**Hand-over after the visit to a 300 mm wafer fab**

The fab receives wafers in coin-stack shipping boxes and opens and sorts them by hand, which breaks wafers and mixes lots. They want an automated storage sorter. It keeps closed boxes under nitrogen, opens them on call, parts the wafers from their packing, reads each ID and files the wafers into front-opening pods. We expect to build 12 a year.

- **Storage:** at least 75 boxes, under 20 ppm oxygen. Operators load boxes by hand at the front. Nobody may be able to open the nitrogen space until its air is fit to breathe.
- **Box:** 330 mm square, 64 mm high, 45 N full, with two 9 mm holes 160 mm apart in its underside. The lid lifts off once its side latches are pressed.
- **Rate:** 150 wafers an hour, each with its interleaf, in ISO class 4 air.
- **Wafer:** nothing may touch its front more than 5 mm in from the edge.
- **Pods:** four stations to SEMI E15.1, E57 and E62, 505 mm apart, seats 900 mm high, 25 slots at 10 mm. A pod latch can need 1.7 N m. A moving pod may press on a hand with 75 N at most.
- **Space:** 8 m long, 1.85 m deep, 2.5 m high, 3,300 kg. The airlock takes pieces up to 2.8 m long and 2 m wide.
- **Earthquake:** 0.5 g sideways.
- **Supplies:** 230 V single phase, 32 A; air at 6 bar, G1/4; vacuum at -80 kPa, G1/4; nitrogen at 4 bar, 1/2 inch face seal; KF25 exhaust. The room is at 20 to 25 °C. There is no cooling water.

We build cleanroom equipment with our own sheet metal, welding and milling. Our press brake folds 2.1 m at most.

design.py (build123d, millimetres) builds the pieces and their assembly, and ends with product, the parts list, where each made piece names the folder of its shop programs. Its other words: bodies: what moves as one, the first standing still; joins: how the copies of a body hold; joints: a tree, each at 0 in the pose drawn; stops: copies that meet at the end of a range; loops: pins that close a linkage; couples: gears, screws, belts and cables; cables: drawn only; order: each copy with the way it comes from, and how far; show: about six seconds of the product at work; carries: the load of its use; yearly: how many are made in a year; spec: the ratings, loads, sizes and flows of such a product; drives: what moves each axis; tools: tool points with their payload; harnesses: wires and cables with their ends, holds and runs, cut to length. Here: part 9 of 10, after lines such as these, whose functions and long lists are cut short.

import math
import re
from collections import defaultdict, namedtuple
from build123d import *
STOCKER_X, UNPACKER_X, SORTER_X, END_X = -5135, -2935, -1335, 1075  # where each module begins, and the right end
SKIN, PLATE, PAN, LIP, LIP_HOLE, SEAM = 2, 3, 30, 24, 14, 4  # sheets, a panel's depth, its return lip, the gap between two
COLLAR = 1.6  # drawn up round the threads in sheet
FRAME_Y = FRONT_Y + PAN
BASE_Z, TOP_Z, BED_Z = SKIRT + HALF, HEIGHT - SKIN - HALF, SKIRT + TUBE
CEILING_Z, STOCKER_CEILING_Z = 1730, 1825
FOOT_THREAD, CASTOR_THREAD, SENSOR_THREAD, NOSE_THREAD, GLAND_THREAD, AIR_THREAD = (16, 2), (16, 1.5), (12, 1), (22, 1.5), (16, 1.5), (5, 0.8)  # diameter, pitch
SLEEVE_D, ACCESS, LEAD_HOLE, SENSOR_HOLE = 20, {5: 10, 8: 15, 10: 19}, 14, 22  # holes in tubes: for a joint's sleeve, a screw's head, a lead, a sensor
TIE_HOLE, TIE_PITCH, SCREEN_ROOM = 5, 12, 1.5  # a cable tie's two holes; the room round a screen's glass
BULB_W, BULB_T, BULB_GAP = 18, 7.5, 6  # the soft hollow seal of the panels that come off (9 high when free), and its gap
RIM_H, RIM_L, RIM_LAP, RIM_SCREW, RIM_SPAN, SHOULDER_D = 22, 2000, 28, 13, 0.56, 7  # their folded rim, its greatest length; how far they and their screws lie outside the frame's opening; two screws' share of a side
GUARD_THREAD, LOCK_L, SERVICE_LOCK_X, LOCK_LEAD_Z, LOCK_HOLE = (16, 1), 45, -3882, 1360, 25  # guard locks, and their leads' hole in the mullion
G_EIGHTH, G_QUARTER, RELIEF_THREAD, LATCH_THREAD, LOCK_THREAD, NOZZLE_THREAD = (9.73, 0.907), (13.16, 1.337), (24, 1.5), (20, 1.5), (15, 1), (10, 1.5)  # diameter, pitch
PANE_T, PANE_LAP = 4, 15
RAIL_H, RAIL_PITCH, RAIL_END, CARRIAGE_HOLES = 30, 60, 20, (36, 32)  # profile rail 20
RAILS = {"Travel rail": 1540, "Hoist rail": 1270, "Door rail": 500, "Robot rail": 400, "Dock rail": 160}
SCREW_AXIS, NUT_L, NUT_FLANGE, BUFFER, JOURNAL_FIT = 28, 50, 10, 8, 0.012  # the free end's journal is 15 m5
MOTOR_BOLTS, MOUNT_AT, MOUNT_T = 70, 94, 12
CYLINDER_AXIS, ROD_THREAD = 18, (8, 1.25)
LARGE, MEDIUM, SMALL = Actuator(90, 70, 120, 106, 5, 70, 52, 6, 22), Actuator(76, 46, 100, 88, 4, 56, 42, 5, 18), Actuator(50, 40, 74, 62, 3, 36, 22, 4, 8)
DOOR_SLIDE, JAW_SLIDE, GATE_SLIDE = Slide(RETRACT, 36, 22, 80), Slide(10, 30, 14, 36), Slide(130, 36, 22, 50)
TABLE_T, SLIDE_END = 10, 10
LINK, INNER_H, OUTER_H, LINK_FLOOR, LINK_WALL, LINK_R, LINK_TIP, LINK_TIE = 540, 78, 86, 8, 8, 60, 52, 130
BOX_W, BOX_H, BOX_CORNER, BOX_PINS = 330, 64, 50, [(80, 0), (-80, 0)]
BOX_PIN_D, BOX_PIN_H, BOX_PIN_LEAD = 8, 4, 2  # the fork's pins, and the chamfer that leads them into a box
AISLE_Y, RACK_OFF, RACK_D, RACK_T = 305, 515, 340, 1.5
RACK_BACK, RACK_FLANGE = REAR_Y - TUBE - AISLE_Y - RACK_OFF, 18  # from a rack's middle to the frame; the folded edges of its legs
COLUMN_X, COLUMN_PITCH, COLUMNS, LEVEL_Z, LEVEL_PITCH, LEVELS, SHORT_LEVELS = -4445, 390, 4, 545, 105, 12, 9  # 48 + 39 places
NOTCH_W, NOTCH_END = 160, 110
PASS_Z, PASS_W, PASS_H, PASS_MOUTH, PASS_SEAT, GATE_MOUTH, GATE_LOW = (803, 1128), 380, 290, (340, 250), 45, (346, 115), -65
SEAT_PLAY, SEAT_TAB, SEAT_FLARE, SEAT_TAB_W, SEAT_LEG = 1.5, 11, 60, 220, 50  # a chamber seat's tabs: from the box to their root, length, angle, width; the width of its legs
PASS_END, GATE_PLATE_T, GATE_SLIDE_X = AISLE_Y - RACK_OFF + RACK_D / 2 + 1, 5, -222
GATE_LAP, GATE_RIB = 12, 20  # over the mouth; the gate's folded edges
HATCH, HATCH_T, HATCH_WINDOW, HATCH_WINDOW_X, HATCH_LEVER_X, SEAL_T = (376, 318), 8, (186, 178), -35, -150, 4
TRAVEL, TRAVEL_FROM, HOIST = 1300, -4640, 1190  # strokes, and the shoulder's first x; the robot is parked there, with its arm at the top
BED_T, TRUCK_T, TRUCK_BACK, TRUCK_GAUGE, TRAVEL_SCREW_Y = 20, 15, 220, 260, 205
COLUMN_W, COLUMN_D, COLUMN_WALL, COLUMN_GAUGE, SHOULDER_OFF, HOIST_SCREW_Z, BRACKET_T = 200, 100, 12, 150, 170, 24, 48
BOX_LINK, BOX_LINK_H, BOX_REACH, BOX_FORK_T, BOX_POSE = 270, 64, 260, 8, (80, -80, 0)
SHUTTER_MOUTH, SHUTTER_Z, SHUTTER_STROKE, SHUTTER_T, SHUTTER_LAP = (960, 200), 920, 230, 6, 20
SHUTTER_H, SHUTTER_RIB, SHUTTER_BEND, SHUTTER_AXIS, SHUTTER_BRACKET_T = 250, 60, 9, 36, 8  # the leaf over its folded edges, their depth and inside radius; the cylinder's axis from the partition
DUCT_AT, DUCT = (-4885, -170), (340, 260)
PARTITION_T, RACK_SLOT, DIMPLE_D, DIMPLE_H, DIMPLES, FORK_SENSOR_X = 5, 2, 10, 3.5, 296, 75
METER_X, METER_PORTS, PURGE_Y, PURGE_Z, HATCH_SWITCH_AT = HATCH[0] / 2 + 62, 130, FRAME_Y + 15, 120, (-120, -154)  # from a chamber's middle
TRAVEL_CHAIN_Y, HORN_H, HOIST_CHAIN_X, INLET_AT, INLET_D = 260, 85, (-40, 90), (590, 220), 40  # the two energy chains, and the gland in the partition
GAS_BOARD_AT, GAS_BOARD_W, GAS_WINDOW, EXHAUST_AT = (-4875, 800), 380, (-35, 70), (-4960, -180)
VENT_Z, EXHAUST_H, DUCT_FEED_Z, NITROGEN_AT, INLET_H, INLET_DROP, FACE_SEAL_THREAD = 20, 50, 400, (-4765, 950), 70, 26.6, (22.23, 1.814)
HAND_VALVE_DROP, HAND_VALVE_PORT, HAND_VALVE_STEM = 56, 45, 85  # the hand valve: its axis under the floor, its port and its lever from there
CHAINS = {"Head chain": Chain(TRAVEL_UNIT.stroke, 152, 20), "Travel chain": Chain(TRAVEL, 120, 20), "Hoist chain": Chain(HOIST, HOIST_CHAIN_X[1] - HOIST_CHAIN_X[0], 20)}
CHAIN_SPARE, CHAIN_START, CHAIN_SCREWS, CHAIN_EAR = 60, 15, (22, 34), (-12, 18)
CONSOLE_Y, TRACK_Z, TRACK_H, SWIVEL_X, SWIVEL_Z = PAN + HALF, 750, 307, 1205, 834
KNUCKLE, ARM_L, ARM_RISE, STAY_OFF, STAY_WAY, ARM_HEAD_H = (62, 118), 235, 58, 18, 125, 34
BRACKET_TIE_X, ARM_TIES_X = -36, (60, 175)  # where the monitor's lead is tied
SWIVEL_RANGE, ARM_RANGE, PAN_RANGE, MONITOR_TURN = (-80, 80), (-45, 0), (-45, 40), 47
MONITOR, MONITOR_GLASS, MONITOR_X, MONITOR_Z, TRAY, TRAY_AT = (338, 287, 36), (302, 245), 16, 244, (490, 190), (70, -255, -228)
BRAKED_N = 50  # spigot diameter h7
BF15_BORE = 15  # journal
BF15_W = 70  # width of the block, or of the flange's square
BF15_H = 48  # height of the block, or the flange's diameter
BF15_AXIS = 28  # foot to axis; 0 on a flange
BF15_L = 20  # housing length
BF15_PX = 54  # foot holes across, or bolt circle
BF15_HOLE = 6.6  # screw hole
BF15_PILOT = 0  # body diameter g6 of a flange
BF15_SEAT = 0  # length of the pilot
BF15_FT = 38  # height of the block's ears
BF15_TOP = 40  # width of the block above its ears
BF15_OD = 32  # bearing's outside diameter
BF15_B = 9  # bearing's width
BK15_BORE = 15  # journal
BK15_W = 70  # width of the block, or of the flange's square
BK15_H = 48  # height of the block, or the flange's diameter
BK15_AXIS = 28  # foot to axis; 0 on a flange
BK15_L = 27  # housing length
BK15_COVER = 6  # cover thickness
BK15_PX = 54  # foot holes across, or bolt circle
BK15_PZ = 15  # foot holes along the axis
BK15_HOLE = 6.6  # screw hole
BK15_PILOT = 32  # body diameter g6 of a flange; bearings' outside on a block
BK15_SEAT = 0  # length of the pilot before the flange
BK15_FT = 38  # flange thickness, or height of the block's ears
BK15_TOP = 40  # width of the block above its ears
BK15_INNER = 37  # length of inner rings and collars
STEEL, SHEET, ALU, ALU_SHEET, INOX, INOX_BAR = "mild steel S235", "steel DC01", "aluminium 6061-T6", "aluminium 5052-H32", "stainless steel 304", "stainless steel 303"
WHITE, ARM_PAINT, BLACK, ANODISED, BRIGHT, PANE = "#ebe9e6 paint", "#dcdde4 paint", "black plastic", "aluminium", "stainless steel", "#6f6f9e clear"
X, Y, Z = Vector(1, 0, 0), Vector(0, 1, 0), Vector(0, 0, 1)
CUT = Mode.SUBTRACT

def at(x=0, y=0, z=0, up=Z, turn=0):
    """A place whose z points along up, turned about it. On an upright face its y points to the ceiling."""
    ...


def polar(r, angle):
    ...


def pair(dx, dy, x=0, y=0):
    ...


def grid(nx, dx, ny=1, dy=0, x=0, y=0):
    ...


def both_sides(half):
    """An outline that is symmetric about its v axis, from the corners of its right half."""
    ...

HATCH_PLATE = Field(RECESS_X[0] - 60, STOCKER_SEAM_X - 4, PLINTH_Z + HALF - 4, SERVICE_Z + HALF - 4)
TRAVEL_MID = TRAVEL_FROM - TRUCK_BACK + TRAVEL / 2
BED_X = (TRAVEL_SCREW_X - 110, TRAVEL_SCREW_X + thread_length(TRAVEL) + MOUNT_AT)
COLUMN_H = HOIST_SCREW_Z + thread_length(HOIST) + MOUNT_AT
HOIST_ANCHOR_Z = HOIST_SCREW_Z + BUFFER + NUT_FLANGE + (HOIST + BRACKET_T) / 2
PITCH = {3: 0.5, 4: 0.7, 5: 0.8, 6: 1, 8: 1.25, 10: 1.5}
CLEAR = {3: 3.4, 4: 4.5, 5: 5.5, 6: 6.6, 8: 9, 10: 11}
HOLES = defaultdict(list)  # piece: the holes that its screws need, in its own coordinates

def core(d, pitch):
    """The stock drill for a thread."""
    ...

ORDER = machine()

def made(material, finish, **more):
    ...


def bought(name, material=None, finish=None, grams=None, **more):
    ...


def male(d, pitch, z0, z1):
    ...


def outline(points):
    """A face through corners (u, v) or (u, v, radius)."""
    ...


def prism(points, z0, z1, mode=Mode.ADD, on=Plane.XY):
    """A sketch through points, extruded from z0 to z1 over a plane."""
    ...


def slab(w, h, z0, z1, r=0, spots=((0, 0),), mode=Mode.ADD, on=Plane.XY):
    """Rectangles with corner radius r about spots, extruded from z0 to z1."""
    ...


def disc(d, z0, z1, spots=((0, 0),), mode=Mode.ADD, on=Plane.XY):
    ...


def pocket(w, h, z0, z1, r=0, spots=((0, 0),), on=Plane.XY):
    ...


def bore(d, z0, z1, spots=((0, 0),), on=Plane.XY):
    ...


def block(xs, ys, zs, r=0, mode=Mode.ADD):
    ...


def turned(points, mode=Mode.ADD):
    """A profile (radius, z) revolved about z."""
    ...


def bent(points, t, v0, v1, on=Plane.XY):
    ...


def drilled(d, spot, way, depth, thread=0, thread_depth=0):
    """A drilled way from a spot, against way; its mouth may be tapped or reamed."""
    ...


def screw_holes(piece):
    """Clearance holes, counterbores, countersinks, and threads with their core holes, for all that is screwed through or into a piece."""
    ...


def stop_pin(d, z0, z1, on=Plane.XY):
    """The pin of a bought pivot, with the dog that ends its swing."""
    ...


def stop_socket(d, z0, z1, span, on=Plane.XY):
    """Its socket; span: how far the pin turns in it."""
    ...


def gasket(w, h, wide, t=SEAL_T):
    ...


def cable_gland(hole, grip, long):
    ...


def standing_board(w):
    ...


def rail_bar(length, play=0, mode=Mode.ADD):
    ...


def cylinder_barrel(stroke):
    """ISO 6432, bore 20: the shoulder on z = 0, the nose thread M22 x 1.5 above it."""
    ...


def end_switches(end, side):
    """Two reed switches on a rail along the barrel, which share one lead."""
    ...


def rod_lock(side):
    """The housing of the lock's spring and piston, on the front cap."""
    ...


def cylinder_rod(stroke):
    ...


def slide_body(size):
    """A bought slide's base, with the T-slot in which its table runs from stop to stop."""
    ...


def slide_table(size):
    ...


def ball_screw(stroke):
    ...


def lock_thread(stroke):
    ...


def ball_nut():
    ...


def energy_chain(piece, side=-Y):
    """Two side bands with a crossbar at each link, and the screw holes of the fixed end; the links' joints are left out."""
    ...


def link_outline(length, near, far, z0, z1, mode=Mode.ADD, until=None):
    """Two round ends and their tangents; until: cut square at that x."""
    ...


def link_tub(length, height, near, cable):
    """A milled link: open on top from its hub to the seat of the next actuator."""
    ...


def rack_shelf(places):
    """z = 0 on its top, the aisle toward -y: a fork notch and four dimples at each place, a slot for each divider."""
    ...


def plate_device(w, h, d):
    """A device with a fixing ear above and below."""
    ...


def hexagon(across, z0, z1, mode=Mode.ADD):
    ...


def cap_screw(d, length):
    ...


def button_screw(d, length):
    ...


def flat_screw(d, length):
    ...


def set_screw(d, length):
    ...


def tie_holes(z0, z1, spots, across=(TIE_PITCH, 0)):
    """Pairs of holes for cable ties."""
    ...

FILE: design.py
@bought("sealed cable gland for a 40 hole, with a many-hole insert, clip-in", "PA6", BLACK, 70)
def make_partition_gland():
    with BuildPart() as piece:
        cable_gland(INLET_D, 25, 38)
    return piece.part


@bought("inflatable silicone seal, frame 960 x 200", "silicone", "white rubber", 140)
def make_shutter_seal():
    with BuildPart() as piece:
        gasket(*SHUTTER_MOUTH, 10)
    return piece.part


@made(ALU_SHEET, ANODISED)
def make_shutter():
    """A channel whose flat ends run in the guides: the seal, at 1 bar, bows it by 0.6 mm."""
    with BuildPart() as piece:
        half = SHUTTER_MOUTH[0] / 2 + SHUTTER_LAP
        bent(both_sides([(SHUTTER_H / 2, SHUTTER_RIB), (SHUTTER_H / 2, 0, SHUTTER_BEND)])[::-1], SHUTTER_T, 12 - half, half - 12, Plane.YZ)
        slab(2 * half, SHUTTER_H - 2 * (SHUTTER_T + SHUTTER_BEND) - 1, 0, SHUTTER_T, 4)
        bore(CLEAR[8], -SHUTTER_H / 2, 0, [(0, SHUTTER_AXIS - SEAL_T - 0.2)], Plane.XZ)
    return piece.part


@made("acetal (POM)", "white plastic")
def make_shutter_guide():
    with BuildPart() as piece:
        half, lip = (SHUTTER_MOUTH[1] + SHUTTER_STROKE) / 2 + SHUTTER_LAP, SEAL_T + SHUTTER_T + 0.4
        prism([(-8, 0), (20, 0), (20, 17), (-8, 17), (-8, lip), (0, lip), (0, SEAL_T), (-8, SEAL_T)], -half, half, on=Plane.XZ)
        screw_holes("Shutter guide")
    return piece.part


@bought("mounting nut M22 x 1.5 for an ISO 6432 cylinder, 32 across flats", "stainless steel", BRIGHT, 45, threads=[{**male(*NOSE_THREAD, 0, 11), "male": False}])
def make_nose_nut():
    with BuildPart() as piece:
        hexagon(32, 0, 11)
        bore(NOSE_THREAD[0], 0, 11)
    return piece.part


@bought("piston rod nut M8, 13 across flats, 5 high", "stainless steel", BRIGHT, 4, threads=[{**male(*ROD_THREAD, 0, 5), "male": False}])
def make_rod_nut():
    with BuildPart() as piece:
        hexagon(13, 0, 5)
        bore(ROD_THREAD[0], 0, 5)
    return piece.part


@made(INOX, BRIGHT)
def make_shutter_bracket():
    with BuildPart() as piece:
        prism(both_sides([(25, -SHUTTER_AXIS), (25, 22, 8)]), 0, SHUTTER_BRACKET_T)
        bore(NOSE_THREAD[0] + 0.5, 0, SHUTTER_BRACKET_T)
    return piece.part


@bought("round air cylinder 20 x 230 with spring-applied rod lock, magnetic piston, two end switches, 188 N at 6 bar", "aluminium", ANODISED, 240, threads=[male(*NOSE_THREAD, 0, 20)])
def make_shutter_cylinder():
    with BuildPart() as piece:
        cylinder_barrel(SHUTTER_STROKE)
        end_switches(-60 - SHUTTER_STROKE, -X)
        rod_lock(Y)
    return piece.part


@bought("round air cylinder 20 x 230 with spring-applied rod lock, magnetic piston, two end switches, 188 N at 6 bar", "stainless steel", "chrome", 135, threads=[male(8, 1.25, 24, 44)])
def make_shutter_cylinder_rod():
    with BuildPart() as piece:
        cylinder_rod(SHUTTER_STROKE)
    return piece.part


@made(INOX, BRIGHT)
def make_rack_divider():
    """Under the first shelf it is folded to a channel."""
    with BuildPart() as piece:
        first = LEVEL_Z - BED_Z
        block((-RACK_T / 2, RACK_T / 2), (-RACK_D / 2, RACK_D / 2), (0, first + LEVEL_PITCH * (LEVELS - 1) + 40))
        edge = RACK_D / 2 + 2 * RACK_T + 0.5
        bent([(-RACK_FLANGE, -edge), (RACK_T / 2, -edge), (RACK_T / 2, edge), (-RACK_FLANGE, edge)], RACK_T, 0, first - 25)
        pocket(RACK_D, RACK_SLOT, -RACK_T, RACK_T, 0, [(RACK_D / 2, first + LEVEL_PITCH * k - RACK_T + RACK_SLOT / 2) for k in range(LEVELS)], Plane.YZ)
        pocket(RACK_D - 140, first - 140, -RACK_T, RACK_T, 20, [(0, first / 2)], Plane.YZ)  # the way of the gas to the return duct
    return piece.part


@made(INOX, BRIGHT)
def make_long_shelf():
    with BuildPart() as piece:
        rack_shelf(COLUMNS)
    return piece.part


@made(INOX, BRIGHT)
def make_short_shelf():
    with BuildPart() as piece:
        rack_shelf(COLUMNS - 1)
    return piece.part


@bought("coin-stack shipping box with 25 wafers of 300 mm", "PP ESD", "#26262b plastic", 4300, prop=True)
def make_wafer_box():
    with BuildPart() as piece:
        half = BOX_W / 2
        prism(both_sides([(half - BOX_CORNER, -half, 8), (half, BOX_CORNER - half, 8), (half, half - BOX_CORNER, 8), (half - BOX_CORNER, half, 8)]), 0, 40)
        turned([(0, 40), (160, 40), (158, BOX_H, 5), (0, BOX_H)])
        bore(9, 0, 6, BOX_PINS)
    return piece.part


@made(INOX, BRIGHT)
def make_hatch_plate():
    with BuildPart() as piece:
        slab(*HATCH_PLATE.size, 0, PLATE, 3)
        pocket(*PASS_MOUTH, 0, PLATE, 4, [HATCH_PLATE.own(COLUMN_X, z) for z in PASS_Z])
        screw_holes("Hatch plate")
    return piece.part


@made(INOX, BRIGHT)
def make_chamber_half():
    with BuildPart() as piece:
        half = (PASS_END - FRAME_Y) / 2
        bent(both_sides([(PASS_W / 2, 0), (PASS_W / 2, -PASS_H / 2)])[::-1], SKIN, -half, half, Plane.XZ)
        bore(10, -PASS_W / 2, 0, [(PURGE_Y - FRAME_Y - half, -PURGE_Z)], Plane.YZ)  # the lower half's vent, the upper half's inlet
    return piece.part

@made(INOX, BRIGHT)
def make_chamber_seat():
    """Flared tabs on all four sides centre a box that is set down by hand, so that the fork's pins find its holes."""
    with BuildPart() as piece:
        half, (out, up) = BOX_W / 2, polar(SEAT_TAB, SEAT_FLARE)
        slab(BOX_W - 4 * SKIN, BOX_W, PASS_SEAT - SKIN, PASS_SEAT)
        for start in (-half, half - SEAT_LEG):
            bent(both_sides([(half, 0), (half, PASS_SEAT)]), SKIN, start, start + SEAT_LEG, Plane.XZ)
        for on in (Plane.XZ, Plane.YZ):
            bent(both_sides([(half + SEAT_PLAY + out, PASS_SEAT + up), (half + SEAT_PLAY, PASS_SEAT)]), SKIN, -SEAT_TAB_W / 2, SEAT_TAB_W / 2, on)
        block((-NOTCH_W / 2, NOTCH_W / 2), (-NOTCH_END, BOX_W), (0, PASS_SEAT + SEAT_TAB), 15, CUT)
    return piece.part


@made(INOX, BRIGHT)
def make_gate_plate():
    with BuildPart() as piece:
        block((-PASS_W / 2 - 4, 24 - GATE_SLIDE_X), (-PASS_H / 2 - 4, PASS_H / 2 + 4), (0, GATE_PLATE_T), 3)
        pocket(*GATE_MOUTH, 0, GATE_PLATE_T, 4, [(0, GATE_LOW)])
        screw_holes("Gate plate")
    return piece.part


@bought("inflatable silicone seal, frame 346 x 115", "silicone", "white rubber", 60)
def make_gate_seal():
    with BuildPart() as piece:
        gasket(*GATE_MOUTH, 10)
    return piece.part


@made(ALU_SHEET, ANODISED)
def make_gate():
    """Cranked at one side to lie on its slide's table; the other runs in the keeper. Its folded edges bear the seal's push."""
    with BuildPart() as piece:
        half, high, crank = GATE_MOUTH[0] / 2 + GATE_LAP, GATE_MOUTH[1] / 2 + GATE_LAP - 2, GATE_SLIDE.height + TABLE_T - SEAL_T - 0.2
        bent([(-half, 0), (half + 12, 0), (half + 12, crank), (20 - GATE_SLIDE_X, crank)], PLATE, -high, high, Plane.XZ)
        bent(both_sides([(high + 2.5 * PLATE, GATE_RIB), (high + 2.5 * PLATE, 0)])[::-1], PLATE, GATE_LAP - half, half - 2 * GATE_LAP, Plane.YZ)
        screw_holes("Gate")
    return piece.part


@made(INOX, BRIGHT)
def make_gate_keeper():
    """Backs the gate's free edge over its whole stroke."""
    with BuildPart() as piece:
        lip = SEAL_T + PLATE + 0.6
        prism([(-8, 0), (-1, 0), (-1, lip), (7, lip), (7, 12), (-8, 12)], -PASS_H / 2 + 5, PASS_H / 2 - 5, on=Plane.XZ)
    return piece.part


@bought("guided rodless air cylinder 16 x 130 with spring-applied brake and two end switches, 120 N at 6 bar", "aluminium", ANODISED, 520)
def make_gate_slide():
    with BuildPart() as piece:
        slide_body(GATE_SLIDE)
        screw_holes("Gate slide")
    return piece.part


@bought("guided rodless air cylinder 16 x 130 with spring-applied brake and two end switches, 120 N at 6 bar", "stainless steel", BRIGHT, 160)
def make_gate_slide_table():
    with BuildPart() as piece:
        slide_table(GATE_SLIDE)
        screw_holes("Gate slide table")
    return piece.part


@made("foam", "black rubber")
def make_hatch_gasket():
    """Soft closed-cell EPDM, drawn unsqueezed: the latched hatch takes a third off it."""
    with BuildPart() as piece:
        gasket(*PASS_MOUTH, 10, SEAL_T + 2)
    return piece.part


@made(INOX, BRIGHT)
def make_hinge_bar():
    with BuildPart() as piece:
        slab(20, HATCH[1] - 20, 0, SEAL_T + HATCH_T)
    return piece.part


@made(INOX, "#c4c4c4 paint")
def make_hatch():
    with BuildPart() as piece:
        slab(*HATCH, -HATCH_T, 0, 4)
        pocket(*HATCH_WINDOW, -HATCH_T, 0, 5, [(HATCH_WINDOW_X, 0)])
        screw_holes("Hatch")
    return piece.part


@made("PC ESD", "#5c585b plastic")
def make_hatch_pane():
    with BuildPart() as piece:
        slab(*(size + 16 for size in HATCH_WINDOW), 0, PANE_T, 8)
    return piece.part


@bought("sealed guard lock M16 x 1 x 45 for a ball pin, spring-locked, opened by a coil 24 V, 500 N, two safety outputs", "stainless steel", BRIGHT, 60, threads=[male(*GUARD_THREAD, -LOCK_L, 0)])
def make_guard_lock():
    with BuildPart() as piece:
        disc(GUARD_THREAD[0], -LOCK_L, 0)
        bore(9, -15, 0)
    return piece.part


@bought("coded ball pin M5 for a guard lock", "stainless steel", BRIGHT, 4, threads=[male(5, PITCH[5], -SKIN - COLLAR, 0)])
def make_lock_pin():
    with BuildPart() as piece:
        turned([(0, -SKIN - COLLAR), (2.5, -SKIN - COLLAR), (2.5, 0), (4, 0), (4, 1.2), (2, 1.2), (2, 9), (3, 9), (3, 14, 2.5), (0, 14)])
    return piece.part


@bought("panel flow meter with needle valve, nitrogen 5 to 50 L/min, with clip-on collars", "PC", BLACK, 300)
def make_purge_meter():
    with BuildPart() as piece:
        slab(40, 190, 0, 22, 4)
        slab(40, 140, 22, 42, 4)
        disc(LEAD_HOLE, -26, 0, pair(0, METER_PORTS))
    return piece.part


@made(INOX, BRIGHT)
def make_return_duct_half():
    """Leads nitrogen from under the shelves up to the fans."""
    with BuildPart() as piece:
        bent(both_sides([(DUCT[0] / 2, 0), (DUCT[0] / 2, DUCT[1] / 2)]), 1, BED_Z + 150 - STOCKER_CEILING_Z, 0)
        bore(LEAD_HOLE, -DUCT[1], 0, [(0, DUCT_FEED_Z - STOCKER_CEILING_Z)], Plane.XZ)  # fresh nitrogen comes in at the front half's
    return piece.part


@made(INOX, BRIGHT)
def make_gas_board():
    with BuildPart() as piece:
        standing_board(GAS_BOARD_W)
        pocket(60, 70, -PLATE, 0, 15, [GAS_WINDOW])
        tie_holes(-PLATE, 0, [(174, 270)])
        screw_holes("Gas board")
    return piece.part


@bought("mass flow controller with normally shut inlet valve, 1/2 face seal, 200 slm nitrogen, 24 V", "stainless steel", BRIGHT, 1950)
def make_flow_controller():
    with BuildPart() as piece:
        plate_device(50, 168, 38)
        slab(46, 84, 38, 140, 3)
        disc(32, 38, 90, [(0, -64)])  # the inlet valve's coil
        screw_holes("Flow controller")
    return piece.part


@bought("oxygen and moisture analyser, 1 ppm to 25 %, 24 V 15 W", "aluminium", "blue paint", 1400)
def make_gas_analyser():
    with BuildPart() as piece:
        plate_device(150, 128, 90)
        screw_holes("Gas analyser")
    return piece.part


@bought("block of four normally shut solenoid valves 2/2, three for nitrogen and one that feeds flush air to the first outlet, 24 V", "stainless steel", BRIGHT, 1100)
def make_purge_valves():
    with BuildPart() as piece:
        plate_device(100, 88, 30)
        disc(22, 30, 75, grid(4, 24))
        screw_holes("Purge valves")
    return piece.part


@bought("low-pressure relief valve 200 Pa, M24 x 1.5", "stainless steel", BRIGHT, 450, threads=[male(*RELIEF_THREAD, -12, 0)])
def make_relief_valve():
    with BuildPart() as piece:
        turned([(9, -12), (12, -12), (12, 0), (18, 0), (18, 12), (32, 12), (32, 60, 4), (0, 60), (0, 30), (9, 30)])
        hexagon(36, 0, 12)
    return piece.part


@bought("safety controller with field bus: stop input, eight guard lock ports, safe valve outputs, 4 analogue in, serial port, 24 V", "aluminium", "dark grey plastic", 450)
def make_stocker_terminal():
    with BuildPart() as piece:
        plate_device(110, 88, 45)
        screw_holes("Stocker terminal")
    return piece.part


def face_seal_male(face):
    """The profile of a male face seal 1/2 that looks down from a level: bead, nose and 7/8-14 thread."""
    r = FACE_SEAL_THREAD[0] / 2
    return [(5.1, face), (6.5, face), (7.25, face - 0.5, 0.6), (8, face), (9.7, face), (9.7, face + 4.4), (10.1, face + 4.4), (r, face + 5.4), (r, face + 18.6)]


@made("stainless steel 316L", BRIGHT)
def make_nitrogen_inlet():
    """Welded into the floor: face seal 1/2 male, 7/8-14, below it; a stub for a compression union above."""
    with BuildPart() as piece:
        turned([*face_seal_male(-INLET_DROP), (15, -8), (15, -SKIN), (9.5, -SKIN), (9.5, INLET_H - 1), (8.5, INLET_H), (5.1, INLET_H)])
    return piece.part


HAND_VALVE = "angle ball valve 316L, face seal 1/2 with a swivel nut x 1/2 male, long stem, lever for a padlock, 10 bar"
HAND_VALVE_THREADS = [{**male(*FACE_SEAL_THREAD, HAND_VALVE_DROP - INLET_DROP, HAND_VALVE_DROP - INLET_DROP + 13), "male": False},
                      {**male(*FACE_SEAL_THREAD, 0, 0), "from": [HAND_VALVE_PORT - 6, 0, 0], "to": [HAND_VALVE_PORT - 19, 0, 0]}]  # the second takes the fab's line


@bought(HAND_VALVE, "stainless steel", BRIGHT, 420, threads=HAND_VALVE_THREADS)
def make_nitrogen_valve():
    """Under the floor, worked and locked off from the rear"""
    with BuildPart() as piece:
        seat = HAND_VALVE_DROP - INLET_DROP - 0.4
        slab(32, 32, -16, 16, 3)
        disc(15, 16, seat - 9)
        hexagon(27, seat - 9, seat + 13.4)
        bore(FACE_SEAL_THREAD[0], seat, seat + 13.4)
        revolve(Rot(0, -90, 0) * (Plane.XZ * outline([*face_seal_male(0.4 - HAND_VALVE_PORT), (12, 19 - HAND_VALVE_PORT), (12, -16), (5.1, -16)])), Axis.X)
        disc(18, 8 - HAND_VALVE_STEM, -16, on=Plane.XZ)
        slab(24, 44, 8 - HAND_VALVE_STEM, 10 - HAND_VALVE_STEM, 4, [(0, -10)], on=Plane.XZ)  # the hasp, under the shut lever
        bore(8, -HAND_VALVE_STEM, 10 - HAND_VALVE_STEM, [(0, -23)], Plane.XZ)
        disc(12, -HAND_VALVE_STEM, 8 - HAND_VALVE_STEM, on=Plane.XZ)
        slab(70, 18, -HAND_VALVE_STEM, 4 - HAND_VALVE_STEM, 8, [(25, 0)], on=Plane.XZ)  # the lever, open
        bore(8, -HAND_VALVE_STEM, 4 - HAND_VALVE_STEM, [(23, 0)], Plane.XZ)
        bore(10.2, -5.1, seat)
        bore(10.2, 0, 16, on=Plane.YZ)
    return piece.part


@made(INOX, BRIGHT)
def make_exhaust_stub():
    """ISO 2861 KF25 flange under the floor; above it the two chambers' vents and the relief valve."""
    with BuildPart() as piece:
        r, back = core(*RELIEF_THREAD) / 2, 6 * math.tan(math.radians(15))
        turned([(r, -27.5), (13.1, -27.5), (13.1, -30), (20, -30), (20, -27), (14, back - 27), (14, -6), (24, -6), (24, -SKIN), (20, -SKIN), (20, EXHAUST_H - 1), (19, EXHAUST_H),
                (RELIEF_THREAD[0] / 2, EXHAUST_H), (RELIEF_THREAD[0] / 2, EXHAUST_H - 16), (r, EXHAUST_H - 16)])
        for way in (X, -Y):
            bore(G_EIGHTH[0], 0, 20, on=Plane((0, 0, VENT_Z), z_dir=way))
    return piece.part


@made(ALU, ANODISED)
def make_travel_bed():
    with BuildPart() as piece:
        half = (BED_X[1] - BED_X[0]) / 2
        block((-half, half), (-TRUCK_GAUGE / 2 - 25, TRAVEL_CHAIN_Y + 50), (0, BED_T))
        tie_holes(0, BED_T, [(half - 60, INLET_AT[0] - AISLE_Y), (TRAVEL_MID - sum(BED_X) / 2, TRAVEL_CHAIN_Y)], (0, 22))
        pocket(260, 110, 0, BED_T, 20, grid(4, 360))
        screw_holes("Travel bed")
    return piece.part


@bought("profile rail 20, 1540 long", "bearing steel", "ground steel", 3400)
def make_travel_rail():
    with BuildPart() as piece:
        rail_bar(RAILS["Travel rail"])
        screw_holes("Travel rail")
    return piece.part


@bought("profile rail 20, 1270 long", "bearing steel", "ground steel", 2810)
def make_hoist_rail():
    with BuildPart() as piece:
        rail_bar(RAILS["Hoist rail"])
        screw_holes("Hoist rail")
    return piece.part


@made(ALU, ANODISED)
def make_truck_plate():
    with BuildPart() as piece:
        slab(230, TRUCK_GAUGE + 56, 0, TRUCK_T, 8)
        screw_holes("Truck plate")
    return piece.part


@made(ALU, ANODISED)
def make_column():
    with BuildPart() as piece:
        slab(COLUMN_D, COLUMN_W, 0, COLUMN_H)
        pocket(COLUMN_D - 2 * COLUMN_WALL, COLUMN_W - 2 * COLUMN_WALL, 0, COLUMN_H)
        bore(5, -COLUMN_W / 2, 0, [(20 - COLUMN_D / 2, HOIST_ANCHOR_Z)], Plane.XZ)  # a cable tie goes round the corner
        bore(5, -COLUMN_D / 2, 0, [(COLUMN_W / 2 - 20, HOIST_ANCHOR_Z)], Plane.YZ)
        bore(20, -COLUMN_W / 2, COLUMN_W / 2, [(0, COLUMN_H - 120)], Plane.XZ)  # for a lifting bar
        screw_holes("Column")
    return piece.part


@made(ALU, ANODISED)
def make_nut_block():
    """Reaches from the truck's edge down round the travel nut; its horn draws the energy chain."""
    with BuildPart() as piece:
        axis = SCREW_AXIS - RAIL_H - TRUCK_T
        flank = TRAVEL_CHAIN_Y - TRAVEL_SCREW_Y - CHAINS["Travel chain"].height / 2
        horn = [(34, 30, 9), (flank, 45), (flank, HORN_H + 20), (flank - 15, HORN_H + 20), (15, 14, 9)]
        prism([(-92, 0), (-36, 0, 9), (-36, axis - 24), (34, axis - 24), *horn, (-92, 14)], -20, 20, on=Plane.YZ)
        bore(5, -flank, 0, pair(0, 22, 0, HORN_H), Plane.XZ)
        bore(39, -20, 20, [(0, axis)], Plane.YZ)
        screw_holes("Nut block")
    return piece.part


@made(ALU, ANODISED)
def make_arm_bracket():
    """Holds the shoulder actuator and the hoist nut; two cheeks rise to the carriages."""
    with BuildPart() as piece:
        back, cheek = RAIL_H - SHOULDER_OFF, COLUMN_GAUGE / 2
        half = [(4 - SHOULDER_OFF, 36), (back, 36, 11), (back, COLUMN_W / 2), (back + 40, COLUMN_W / 2), (0, 64, 60), (64, 64, 50)]
        prism(half + [(u, -v, *r) for u, v, *r in reversed(half)], -BRACKET_T, 0)
        slab(20, 44, 0, 76, 0, pair(0, COLUMN_GAUGE, back + 10))
        bore(LARGE.body, -BRACKET_T, 0)
        bore(39, -BRACKET_T, 0, [(SCREW_AXIS - SHOULDER_OFF, 0)])
        drilled(6, (back, COLUMN_W / 2 - 9, -BRACKET_T / 2), -X, 16)  # two holes that meet, for a cable tie
        drilled(5, (back + 12, COLUMN_W / 2, -BRACKET_T / 2), Y, 9)
        screw_holes("Arm bracket")
    return piece.part


@bought("energy chain 19 x 20, bend radius 60, 870 long, with its fixed end bracket", "PA6", BLACK, 190)
def make_travel_chain():
    with BuildPart() as piece:
        energy_chain("Travel chain")
    return piece.part


@bought("energy chain 19 x 20, bend radius 65, 830 long, with its fixed end bracket", "PA6", BLACK, 180)
def make_hoist_chain():
    with BuildPart() as piece:
        energy_chain("Hoist chain", -Z)
    return piece.part


@bought("moving end bracket for energy chain 19 x 20", "PA6", BLACK, 4)
def make_chain_end():
    """The last link of a chain, lying on z = 0, with an ear to each side."""
    with BuildPart() as piece:
        (x, y), h = CHAIN_EAR, CHAINS["Head chain"].height
        block((x - 7, CHAIN_START - 0.5), (-y - 7, y + 7), (0, 2.5), 3)
        block((x - 7, 5), (-h / 2 - 3, h / 2 + 3), (0, 2.5), mode=CUT)
        block((5, CHAIN_START - 0.5), (-h / 2, h / 2), (0, h - 0.5))
        block((5, CHAIN_START), (2 - h / 2, h / 2 - 2), (2.5, h - 2.5), mode=CUT)
        bore(CLEAR[4], 0, 2.5, pair(0, 2 * y, x))
    return piece.part


@bought("ball screw and nut 20 x 20, thread 1366 long, 11.1 kN", "bearing steel", "bright steel", 3200, threads=[lock_thread(TRAVEL)])
def make_travel_screw():
    with BuildPart() as piece:
        ball_screw(TRAVEL)
    return piece.part


@bought("ball screw and nut 20 x 20, thread 1366 long, 11.1 kN", "bearing steel", "grey steel", 382)
def make_travel_screw_nut():
    with BuildPart() as piece:
        ball_nut()
        screw_holes("Travel screw nut")
    return piece.part


@bought("ball screw and nut 20 x 10, thread 1256 long, 12 kN", "bearing steel", "bright steel", 2950, threads=[lock_thread(HOIST)])
def make_hoist_screw():
    with BuildPart() as piece:
        ball_screw(HOIST)
    return piece.part


@bought("ball screw and nut 20 x 10, thread 1256 long, 12 kN", "bearing steel", "grey steel", 382)
def make_hoist_screw_nut():
    with BuildPart() as piece:
        ball_nut()
        screw_holes("Hoist screw nut")
    return piece.part


@bought("polyurethane stop ring 20 x 32 x 8", "rubber PU", "black rubber", 5)
def make_screw_buffer():
    with BuildPart() as piece:
        turned([(9.7, 0), (16, 0), (16, BUFFER), (9.7, BUFFER)])
    return piece.part


@bought("free screw support BF15, block 70 x 48, axis 28 high", "steel C45", "blackened steel", 336)
def make_free_support():
    low = (Align.CENTER, Align.CENTER, Align.MIN)
    with BuildPart() as housing:
        if BF15_AXIS:
            with Locations((0, -BF15_AXIS, 0)):
                Box(BF15_W, BF15_FT, BF15_L, align=(Align.CENTER, Align.MIN, Align.CENTER))
                Box(BF15_TOP, BF15_H, BF15_L, align=(Align.CENTER, Align.MIN, Align.CENTER))
            with Locations(*[Location((x * BF15_PX / 2, 0, 0), (90, 0, 0)) for x in (-1, 1)]):
                Cylinder(BF15_HOLE / 2, 3 * BF15_H, mode=Mode.SUBTRACT)
        else:
            with Locations((0, 0, BF15_SEAT - BF15_L / 2)):
                Cylinder(BF15_H / 2, BF15_L - BF15_SEAT, align=low)
                Box(BF15_W, BF15_W, BF15_L, align=low, mode=Mode.INTERSECT)
            with PolarLocations(BF15_PX / 2, 4, 45):
                Cylinder(BF15_HOLE / 2, 3 * BF15_L, mode=Mode.SUBTRACT)
            with Locations((0, 0, -BF15_L / 2)):
                Cylinder(BF15_PILOT / 2, BF15_SEAT, align=low)
        Cylinder(BF15_OD / 2 + 0.03, 3 * BF15_L, mode=Mode.SUBTRACT)
    return housing.part


@bought("free screw support BF15, block 70 x 48, axis 28 high", "bearing steel", "ground steel", 31)
def make_free_support_ring():
    with BuildPart() as bearing:
        Cylinder(BF15_OD / 2, BF15_B)
        chamfer(bearing.edges(), 0.4)
        with Locations((0, 0, BF15_B / 2), (0, 0, -BF15_B / 2)):  # the shields
            Torus((BF15_OD + BF15_BORE) / 4, 0.08 * (BF15_OD - BF15_BORE), mode=Mode.SUBTRACT)
        Cylinder(BF15_BORE / 2, 2 * BF15_B, mode=Mode.SUBTRACT)
    return bearing.part


@bought("fixed screw support BK15, block 70 x 48, axis 28 high", "steel C45", "blackened steel", 508)
def make_fixed_support():
    top = (Align.CENTER, Align.CENTER, Align.MAX)
    with BuildPart() as housing:
        if BK15_AXIS:
            with Locations((0, -BK15_AXIS, -2)):
                Box(BK15_W, BK15_FT, BK15_L, align=(Align.CENTER, Align.MIN, Align.MAX))
                Box(BK15_TOP, BK15_H, BK15_L, align=(Align.CENTER, Align.MIN, Align.MAX))
            with Locations((0, 0, -2 - BK15_L)):
                Box(BK15_TOP - 2, min(BK15_TOP - 2, 2 * (BK15_H - BK15_AXIS) - 2), BK15_COVER, align=top)
            with Locations(*[Location((x * BK15_PX / 2, 0, -2 - BK15_L / 2 + z * BK15_PZ / 2), (90, 0, 0)) for x in (-1, 1) for z in (-1, 1)]):
                Cylinder(BK15_HOLE / 2, 3 * BK15_H, mode=Mode.SUBTRACT)
        else:
            with Locations((0, 0, -2 - BK15_SEAT)):
                Cylinder(BK15_H / 2, BK15_FT, align=top)
                Box(BK15_W, BK15_W, BK15_FT, align=top, mode=Mode.INTERSECT)
                with PolarLocations(BK15_PX / 2, 4, 45):
                    Cylinder(BK15_HOLE / 2, 3 * BK15_FT, mode=Mode.SUBTRACT)
            with Locations((0, 0, -2)):
                Cylinder(BK15_PILOT / 2, BK15_SEAT, align=top)
        Cylinder(0.7 * BK15_BORE + 1.55, 4 * BK15_L, mode=Mode.SUBTRACT)
    return housing.part


@bought("fixed screw support BK15, block 70 x 48, axis 28 high", "bearing steel", "ground steel", 55)
def make_fixed_support_ring():
    with BuildPart() as inner:
        Cylinder(0.7 * BK15_BORE + 1.5, BK15_INNER, align=(Align.CENTER, Align.CENTER, Align.MAX))  # collars and inner rings
        Cylinder(BK15_BORE / 2, 3 * BK15_INNER, mode=Mode.SUBTRACT)
    return inner.part


@bought("lock nut M15 x 1, square 22 x 8, with a set screw", "steel", "blackened steel", 19, threads=[{**male(*LOCK_THREAD, 0, 8), "male": False}])
def make_support_nut():
    with BuildPart() as piece:
        slab(22, 22, 0, 8, 4)
        bore(LOCK_THREAD[0], 0, 8)
    return piece.part


@bought("bellows coupling 10 N m, 40 x 44, clamp hubs, bores 12 and 14", "aluminium", BRIGHT, 94)
def make_bellows_coupling():
    with BuildPart() as piece:
        turned([(6, 0), (20, 0), (20, 14), (17, 14), (17, 30), (20, 30), (20, 44), (7, 44), (7, 22), (6, 22)])
        pocket(5.05, 9.3, 22, 44, 0, [(0, 4.65)])
    return piece.part


@made(ALU, ANODISED)
def make_motor_mount():
    with BuildPart() as piece:
        prism(both_sides([(50, -SCREW_AXIS - 14, 4), (50, -10, 4), (34, 34, 6)]), 0, MOUNT_T)
        bore(BRAKED_N, 0, MOUNT_T)
        bore(5, 0, MOUNT_T, [hole.at[:2] for hole in HOLES["Motor mount"] if hole.kind == "tap"])  # tapped right through
        screw_holes("Motor mount")
    return piece.part


@made(ALU, ANODISED)
def make_box_upper_arm():
    with BuildPart() as piece:
        link_tub(BOX_LINK, BOX_LINK_H, LINK_R, LARGE.bore)
        screw_holes("Box upper arm")
    return piece.part


@made(ALU_SHEET, ANODISED)
def make_box_upper_arm_cover():
    with BuildPart() as piece:
        link_outline(BOX_LINK, LINK_R, LINK_TIP, 0, SKIN, until=BOX_LINK - LINK_TIP)
        screw_holes("Box upper arm cover")
    return piece.part


@made(ALU, ANODISED)
def make_box_forearm():
    with BuildPart() as piece:
        link_tub(BOX_LINK, BOX_LINK_H, LINK_TIP, MEDIUM.bore)
        screw_holes("Box forearm")
    return piece.part


@made(ALU_SHEET, ANODISED)
def make_box_forearm_cover():
    with BuildPart() as piece:
        link_outline(BOX_LINK, LINK_TIP, LINK_TIP, 0, SKIN, until=BOX_LINK - LINK_TIP)
        screw_holes("Box forearm cover")
    return piece.part


@made(ALU, ANODISED)
def make_box_fork():
    with BuildPart() as piece:
        tip, half = BOX_REACH + NOTCH_END - 10, NOTCH_W / 2 - 10
        prism([(-40, -40, 35), (110, -half, 40), (tip, -half, 15), (tip, half, 15), (110, half, 40), (-40, 40, 35)], 0, BOX_FORK_T)
        pocket(110, 80, 0, BOX_FORK_T, 15, [(BOX_REACH, 0)])
        disc(BOX_PIN_D, BOX_FORK_T, BOX_FORK_T + BOX_PIN_H, [(BOX_REACH + u, v) for u, v in BOX_PINS])
        chamfer(piece.edges().group_by(Axis.Z)[-1], BOX_PIN_LEAD)
        bore(MEDIUM.bore, 0, BOX_FORK_T)
        screw_holes("Box fork")
    return piece.part


@bought("miniature diffuse photoelectric sensor 20 x 12 x 12, range 50, 24 V", "PC", BLACK, 8)
def make_box_sensor():
    with BuildPart() as piece:
        slab(20, 12, 0, 12, 1)
    return piece.part


# ---------------------------------------------------------------- console
WALL_ARM = "monitor and keyboard wall arm with spring lift and friction brakes, 12 kg"


@bought(WALL_ARM, "aluminium", "black paint", 600)
def make_console_track():
    with BuildPart() as piece:
        block((0, 45), (-24, 24), (0, TRACK_H), 3)
        screw_holes("Console track")
    return piece.part


@bought(WALL_ARM, "aluminium", WHITE, 600)
def make_console_bracket():
    """The origin is on the swivel."""
    with BuildPart() as piece:
        wall = END_X - SWIVEL_X
        prism([(wall + 3, -42), (wall + 40, -14), (0, -14), (0, 0), (-30, 0), (-30, 50, 6), (wall + 50, 54), (wall + 50, 20), (wall + 34, 20), (wall + 34, 90), (wall + 3, 90)], -31, 31, on=Plane.XZ)
        block((wall, wall + 45), (-24, 24), (-50, 100), 3, CUT)
        disc(54, -14, 0)
        slab(14, 10, -19, -14, 0, [(BRACKET_TIE_X, 0)])
        pocket(6, 10, -17, -14, 0, [(BRACKET_TIE_X, 0)])
        stop_pin(20, 0, 36)
        disc(28, 30, 36)
    return piece.part


@bought(WALL_ARM, "aluminium", ARM_PAINT, 650)
def make_console_knuckle():
    with BuildPart() as piece:
        pivot = Plane(at(KNUCKLE[0], 0, KNUCKLE[1], -Y))
        turned([(0, 0), (27, 0), (27, 66, 8), (0, 66)])
        prism([(-10, 45), (24, 30), (KNUCKLE[0] + 12, 85, 50), (KNUCKLE[0], KNUCKLE[1]), (-8, KNUCKLE[1] + 6, 5)], -16, 16, on=Plane.XZ)
        disc(64, -16, 16, on=pivot)
        stop_socket(20, 0, 30, (-SWIVEL_RANGE[1], -SWIVEL_RANGE[0]))
        bore(28.2, 29.95, 36.1)
        stay_fork(pivot)
        stop_pin(12, 16, 25, Plane(pivot.location * Rot(0, 0, ARM_RISE)))
        disc(12, -25, -16, on=pivot)
    return piece.part


def stay_fork(pivot):
    bore(66, -4.1, 4.1, on=pivot)
    disc(6, -4.1, 4.1, [polar(STAY_OFF, STAY_WAY)], on=pivot)


@bought(WALL_ARM, "aluminium", ARM_PAINT, 1300)
def make_console_arm():
    with BuildPart() as piece:
        slab(ARM_L + 60, 60, -25, 25, 29, [(ARM_L / 2, 0)])
        chamfer(piece.edges().group_by(Axis.Z)[0] + piece.edges().group_by(Axis.Z)[-1], 4)
        pocket(ARM_L + 60, 52, -16.1, 16.1, 0, [(ARM_L / 2, 0)])
        pocket(96, 60, -16.1, 16.1, 0, [(0, 0), (ARM_L, 0)])
        bore(12.1, -25, 25, [(0, 0), (ARM_L, 0)])
        bore(TIE_HOLE, 25, 30, [hole for u in ARM_TIES_X for hole in pair(0, TIE_PITCH, u)], Plane.XZ)
        stop_socket(12, 16, 25, (-ARM_RANGE[1], -ARM_RANGE[0]))
    return piece.part


@bought(WALL_ARM, "steel", "zinc steel", 180)
def make_console_stay():
    with BuildPart() as piece:
        slab(ARM_L + 12, 12, -4, 4, 6, [(ARM_L / 2, 0)])
        bore(6.1, -4, 4, [(0, 0), (ARM_L, 0)])
    return piece.part


@bought(WALL_ARM, "aluminium", ARM_PAINT, 350)
def make_console_head():
    with BuildPart() as piece:
        neck = Plane((0, ARM_HEAD_H, 0), X, Y)
        disc(56, -16, 16)
        block((-22, 22), (0, ARM_HEAD_H), (-16, 16))
        bore(60, -4.1, 4.1)
        disc(6, -4.1, 4.1, [polar(STAY_OFF, STAY_WAY)])
        disc(12, 16, 25)
        disc(12, -25, -16)
        stop_pin(14, 0, 24, Plane(neck.location * Rot(0, 0, MONITOR_TURN)))
        disc(20, 20, 24, on=neck)
    return piece.part


@bought(WALL_ARM, "aluminium", "#cfd0d3 paint", 1700)
def make_console_stand():
    """The monitor's post with its VESA plate, and the hanger with scanner holder and mouse pouch."""
    with BuildPart() as piece:
        drop, out = TRAY_AT[2], TRAY_AT[1] + TRAY[1] / 2
        prism([(-16, 0), (16, 0), (26, 110), (0, MONITOR_Z + 25), (-29, MONITOR_Z + 25), (-29, MONITOR_Z - 25), (-6, 110)], -24, 24, on=Plane.YZ)
        slab(120, 120, 29, 35, 8, [(MONITOR_X, MONITOR_Z)], on=Plane.XZ)
        bent([(-14, 8), (-62, 8), (out, -155, 30), (out, drop)], 7, -36, 36, Plane.YZ)
        prism([(out + 62, -75), (out + 20, -95, 22), (out + 5, -150), (out + 30, -150)], 36, 64, on=Plane.YZ)
        prism([(36, -152), (150, -170, 40), (165, drop + 25), (36, drop + 25)], -out - 14, -out, on=Plane.XZ)
        stop_socket(14, 0, 20, (-PAN_RANGE[1], -PAN_RANGE[0]))
        bore(20.2, 19.95, 24.1)
        screw_holes("Console stand")
    return piece.part


@bought(WALL_ARM, "aluminium", "#cfd0d3 paint", 800)
def make_console_tray():
    with BuildPart() as piece:
        slab(*TRAY, 0, 3, 10)
    return piece.part


@bought("monitor 17 inch powered over HDBaseT, VESA 100, 25 W", "ABS", BLACK, 2800)
def make_monitor():
    with BuildPart() as piece:
        slab(*MONITOR[:2], 14, MONITOR[2], 5)
        slab(MONITOR[0] - 80, MONITOR[1] - 80, 0, 14, 20)
        pocket(*(size + 2 * SCREEN_ROOM for size in MONITOR_GLASS), MONITOR[2] - 3, MONITOR[2], 0, [(0, 3)])
        screw_holes("Monitor")
    return piece.part


@bought("monitor 17 inch powered over HDBaseT, VESA 100, 25 W", "glass", "#a3a1b0 plastic", 400)
def make_monitor_screen():
    with BuildPart() as piece:
        slab(*MONITOR_GLASS, MONITOR[2] - 3, MONITOR[2] - 1, 0, [(0, 3)])
    return piece.part


@bought("cordless keyboard 370 x 140", "ABS", BLACK, 550)
def make_keyboard():
    with BuildPart() as piece:
        prism([(-70, 0), (70, 0), (70, 18, 4), (-70, 9, 4)], -185, 185, on=Plane.YZ)
        for row in range(5):
            slab(16, 16, 8, 15 + 1.4 * row, 0, grid(17, 21, y=21 * row - 42))
    return piece.part


@bought("cordless mouse", "ABS", BLACK, 90)
def make_mouse():
    with BuildPart() as piece:
        slab(62, 110, 0, 30, 28)
        fillet(piece.edges().group_by(Axis.Z)[-1], 22)
    return piece.part


# ---------------------------------------------------------------- screws
@bought("ISO7380 M3x6")
def make_button_screw_m3x6():
    with BuildPart() as piece:
        button_screw(3, 6)
    return piece.part


@bought("ISO7380 M4x10")
def make_button_screw_m4x10():
    with BuildPart() as piece:
        button_screw(4, 10)
    return piece.part


@bought("ISO7380 M5x8")
def make_button_screw_m5x8():
    with BuildPart() as piece:
        button_screw(5, 8)
    return piece.part


@bought("ISO7380 M6x10")
def make_button_screw_m6x10():
    with BuildPart() as piece:
        button_screw(6, 10)
    return piece.part


@bought("shoulder screw M5 x 6, shoulder 7 x 8, with a sealing ring under its head", "stainless steel", BRIGHT, 6, threads=[male(5, PITCH[5], -14, -8)])
def make_panel_screw():
    with BuildPart() as piece:
        grip = BULB_GAP + SKIN
        turned([(0, -grip - 6), (2.5, -grip - 6), (2.5, -grip), (SHOULDER_D / 2, -grip), (SHOULDER_D / 2, 0), (6, 0), (6, 4, 1), (0, 4)])
        hexagon(3, 1, 4, CUT)
    return piece.part


@bought("ISO10642 M3x8")
def make_flat_screw_m3x8():
    with BuildPart() as piece:
        flat_screw(3, 8)
    return piece.part


@bought("ISO4762 M3x8")
def make_screw_m3x8():
    with BuildPart() as piece:
        cap_screw(3, 8)
    return piece.part


@bought("ISO4762 M3x16")
def make_screw_m3x16():
    with BuildPart() as piece:
        cap_screw(3, 16)
    return piece.part


@bought("ISO4762 M4x12")
def make_screw_m4x12():
    with BuildPart() as piece:
        cap_screw(4, 12)
    return piece.part


@bought("ISO4762 M4x16")
def make_screw_m4x16():
    with BuildPart() as piece:
        cap_screw(4, 16)
    return piece.part


@bought("ISO4762 M5x12")
def make_screw_m5x12():
    with BuildPart() as piece:
        cap_screw(5, 12)
    return piece.part


@bought("ISO4762 M5x16")
def make_screw_m5x16():
    with BuildPart() as piece:
        cap_screw(5, 16)
    return piece.part


@bought("ISO4762 M5x20")
def make_screw_m5x20():
    with BuildPart() as piece:
        cap_screw(5, 20)
    return piece.part


@bought("ISO4762 M5x25")
def make_screw_m5x25():
    with BuildPart() as piece:
        cap_screw(5, 25)
    return piece.part


@bought("ISO4762 M6x10")
def make_earth_screw_m6x10():
    with BuildPart() as piece:
        cap_screw(6, 10)
    return piece.part


@bought("ISO4762 M6x20")
def make_screw_m6x20():
    with BuildPart() as piece:
        cap_screw(6, 20)
    return piece.part


@bought("ISO4762 M6x30")
def make_screw_m6x30():
    with BuildPart() as piece:
        cap_screw(6, 30)
    return piece.part


@bought("ISO4762 M6x50")
def make_screw_m6x50():
    with BuildPart() as piece:
        cap_screw(6, 50)
    return piece.part


@bought("ISO4762 M8x16")
def make_screw_m8x16():
    with BuildPart() as piece:
        cap_screw(8, 16)
    return piece.part


@bought("ISO4762 M8x25")
def make_screw_m8x25():
    with BuildPart() as piece:
        cap_screw(8, 25)
    return piece.part


@bought("ISO4762 M10x20")
def make_screw_m10x20():
    with BuildPart() as piece:
        cap_screw(10, 20)
    return piece.part

@bought("ISO4026 M3x3")
def make_set_screw_m3x3():
    with BuildPart() as piece:
        set_screw(3, 3)
    return piece.part


@bought("ISO4026 M4x16")
def make_set_screw_m4x16():
    with BuildPart() as piece:
        set_screw(4, 16)
    return piece.part
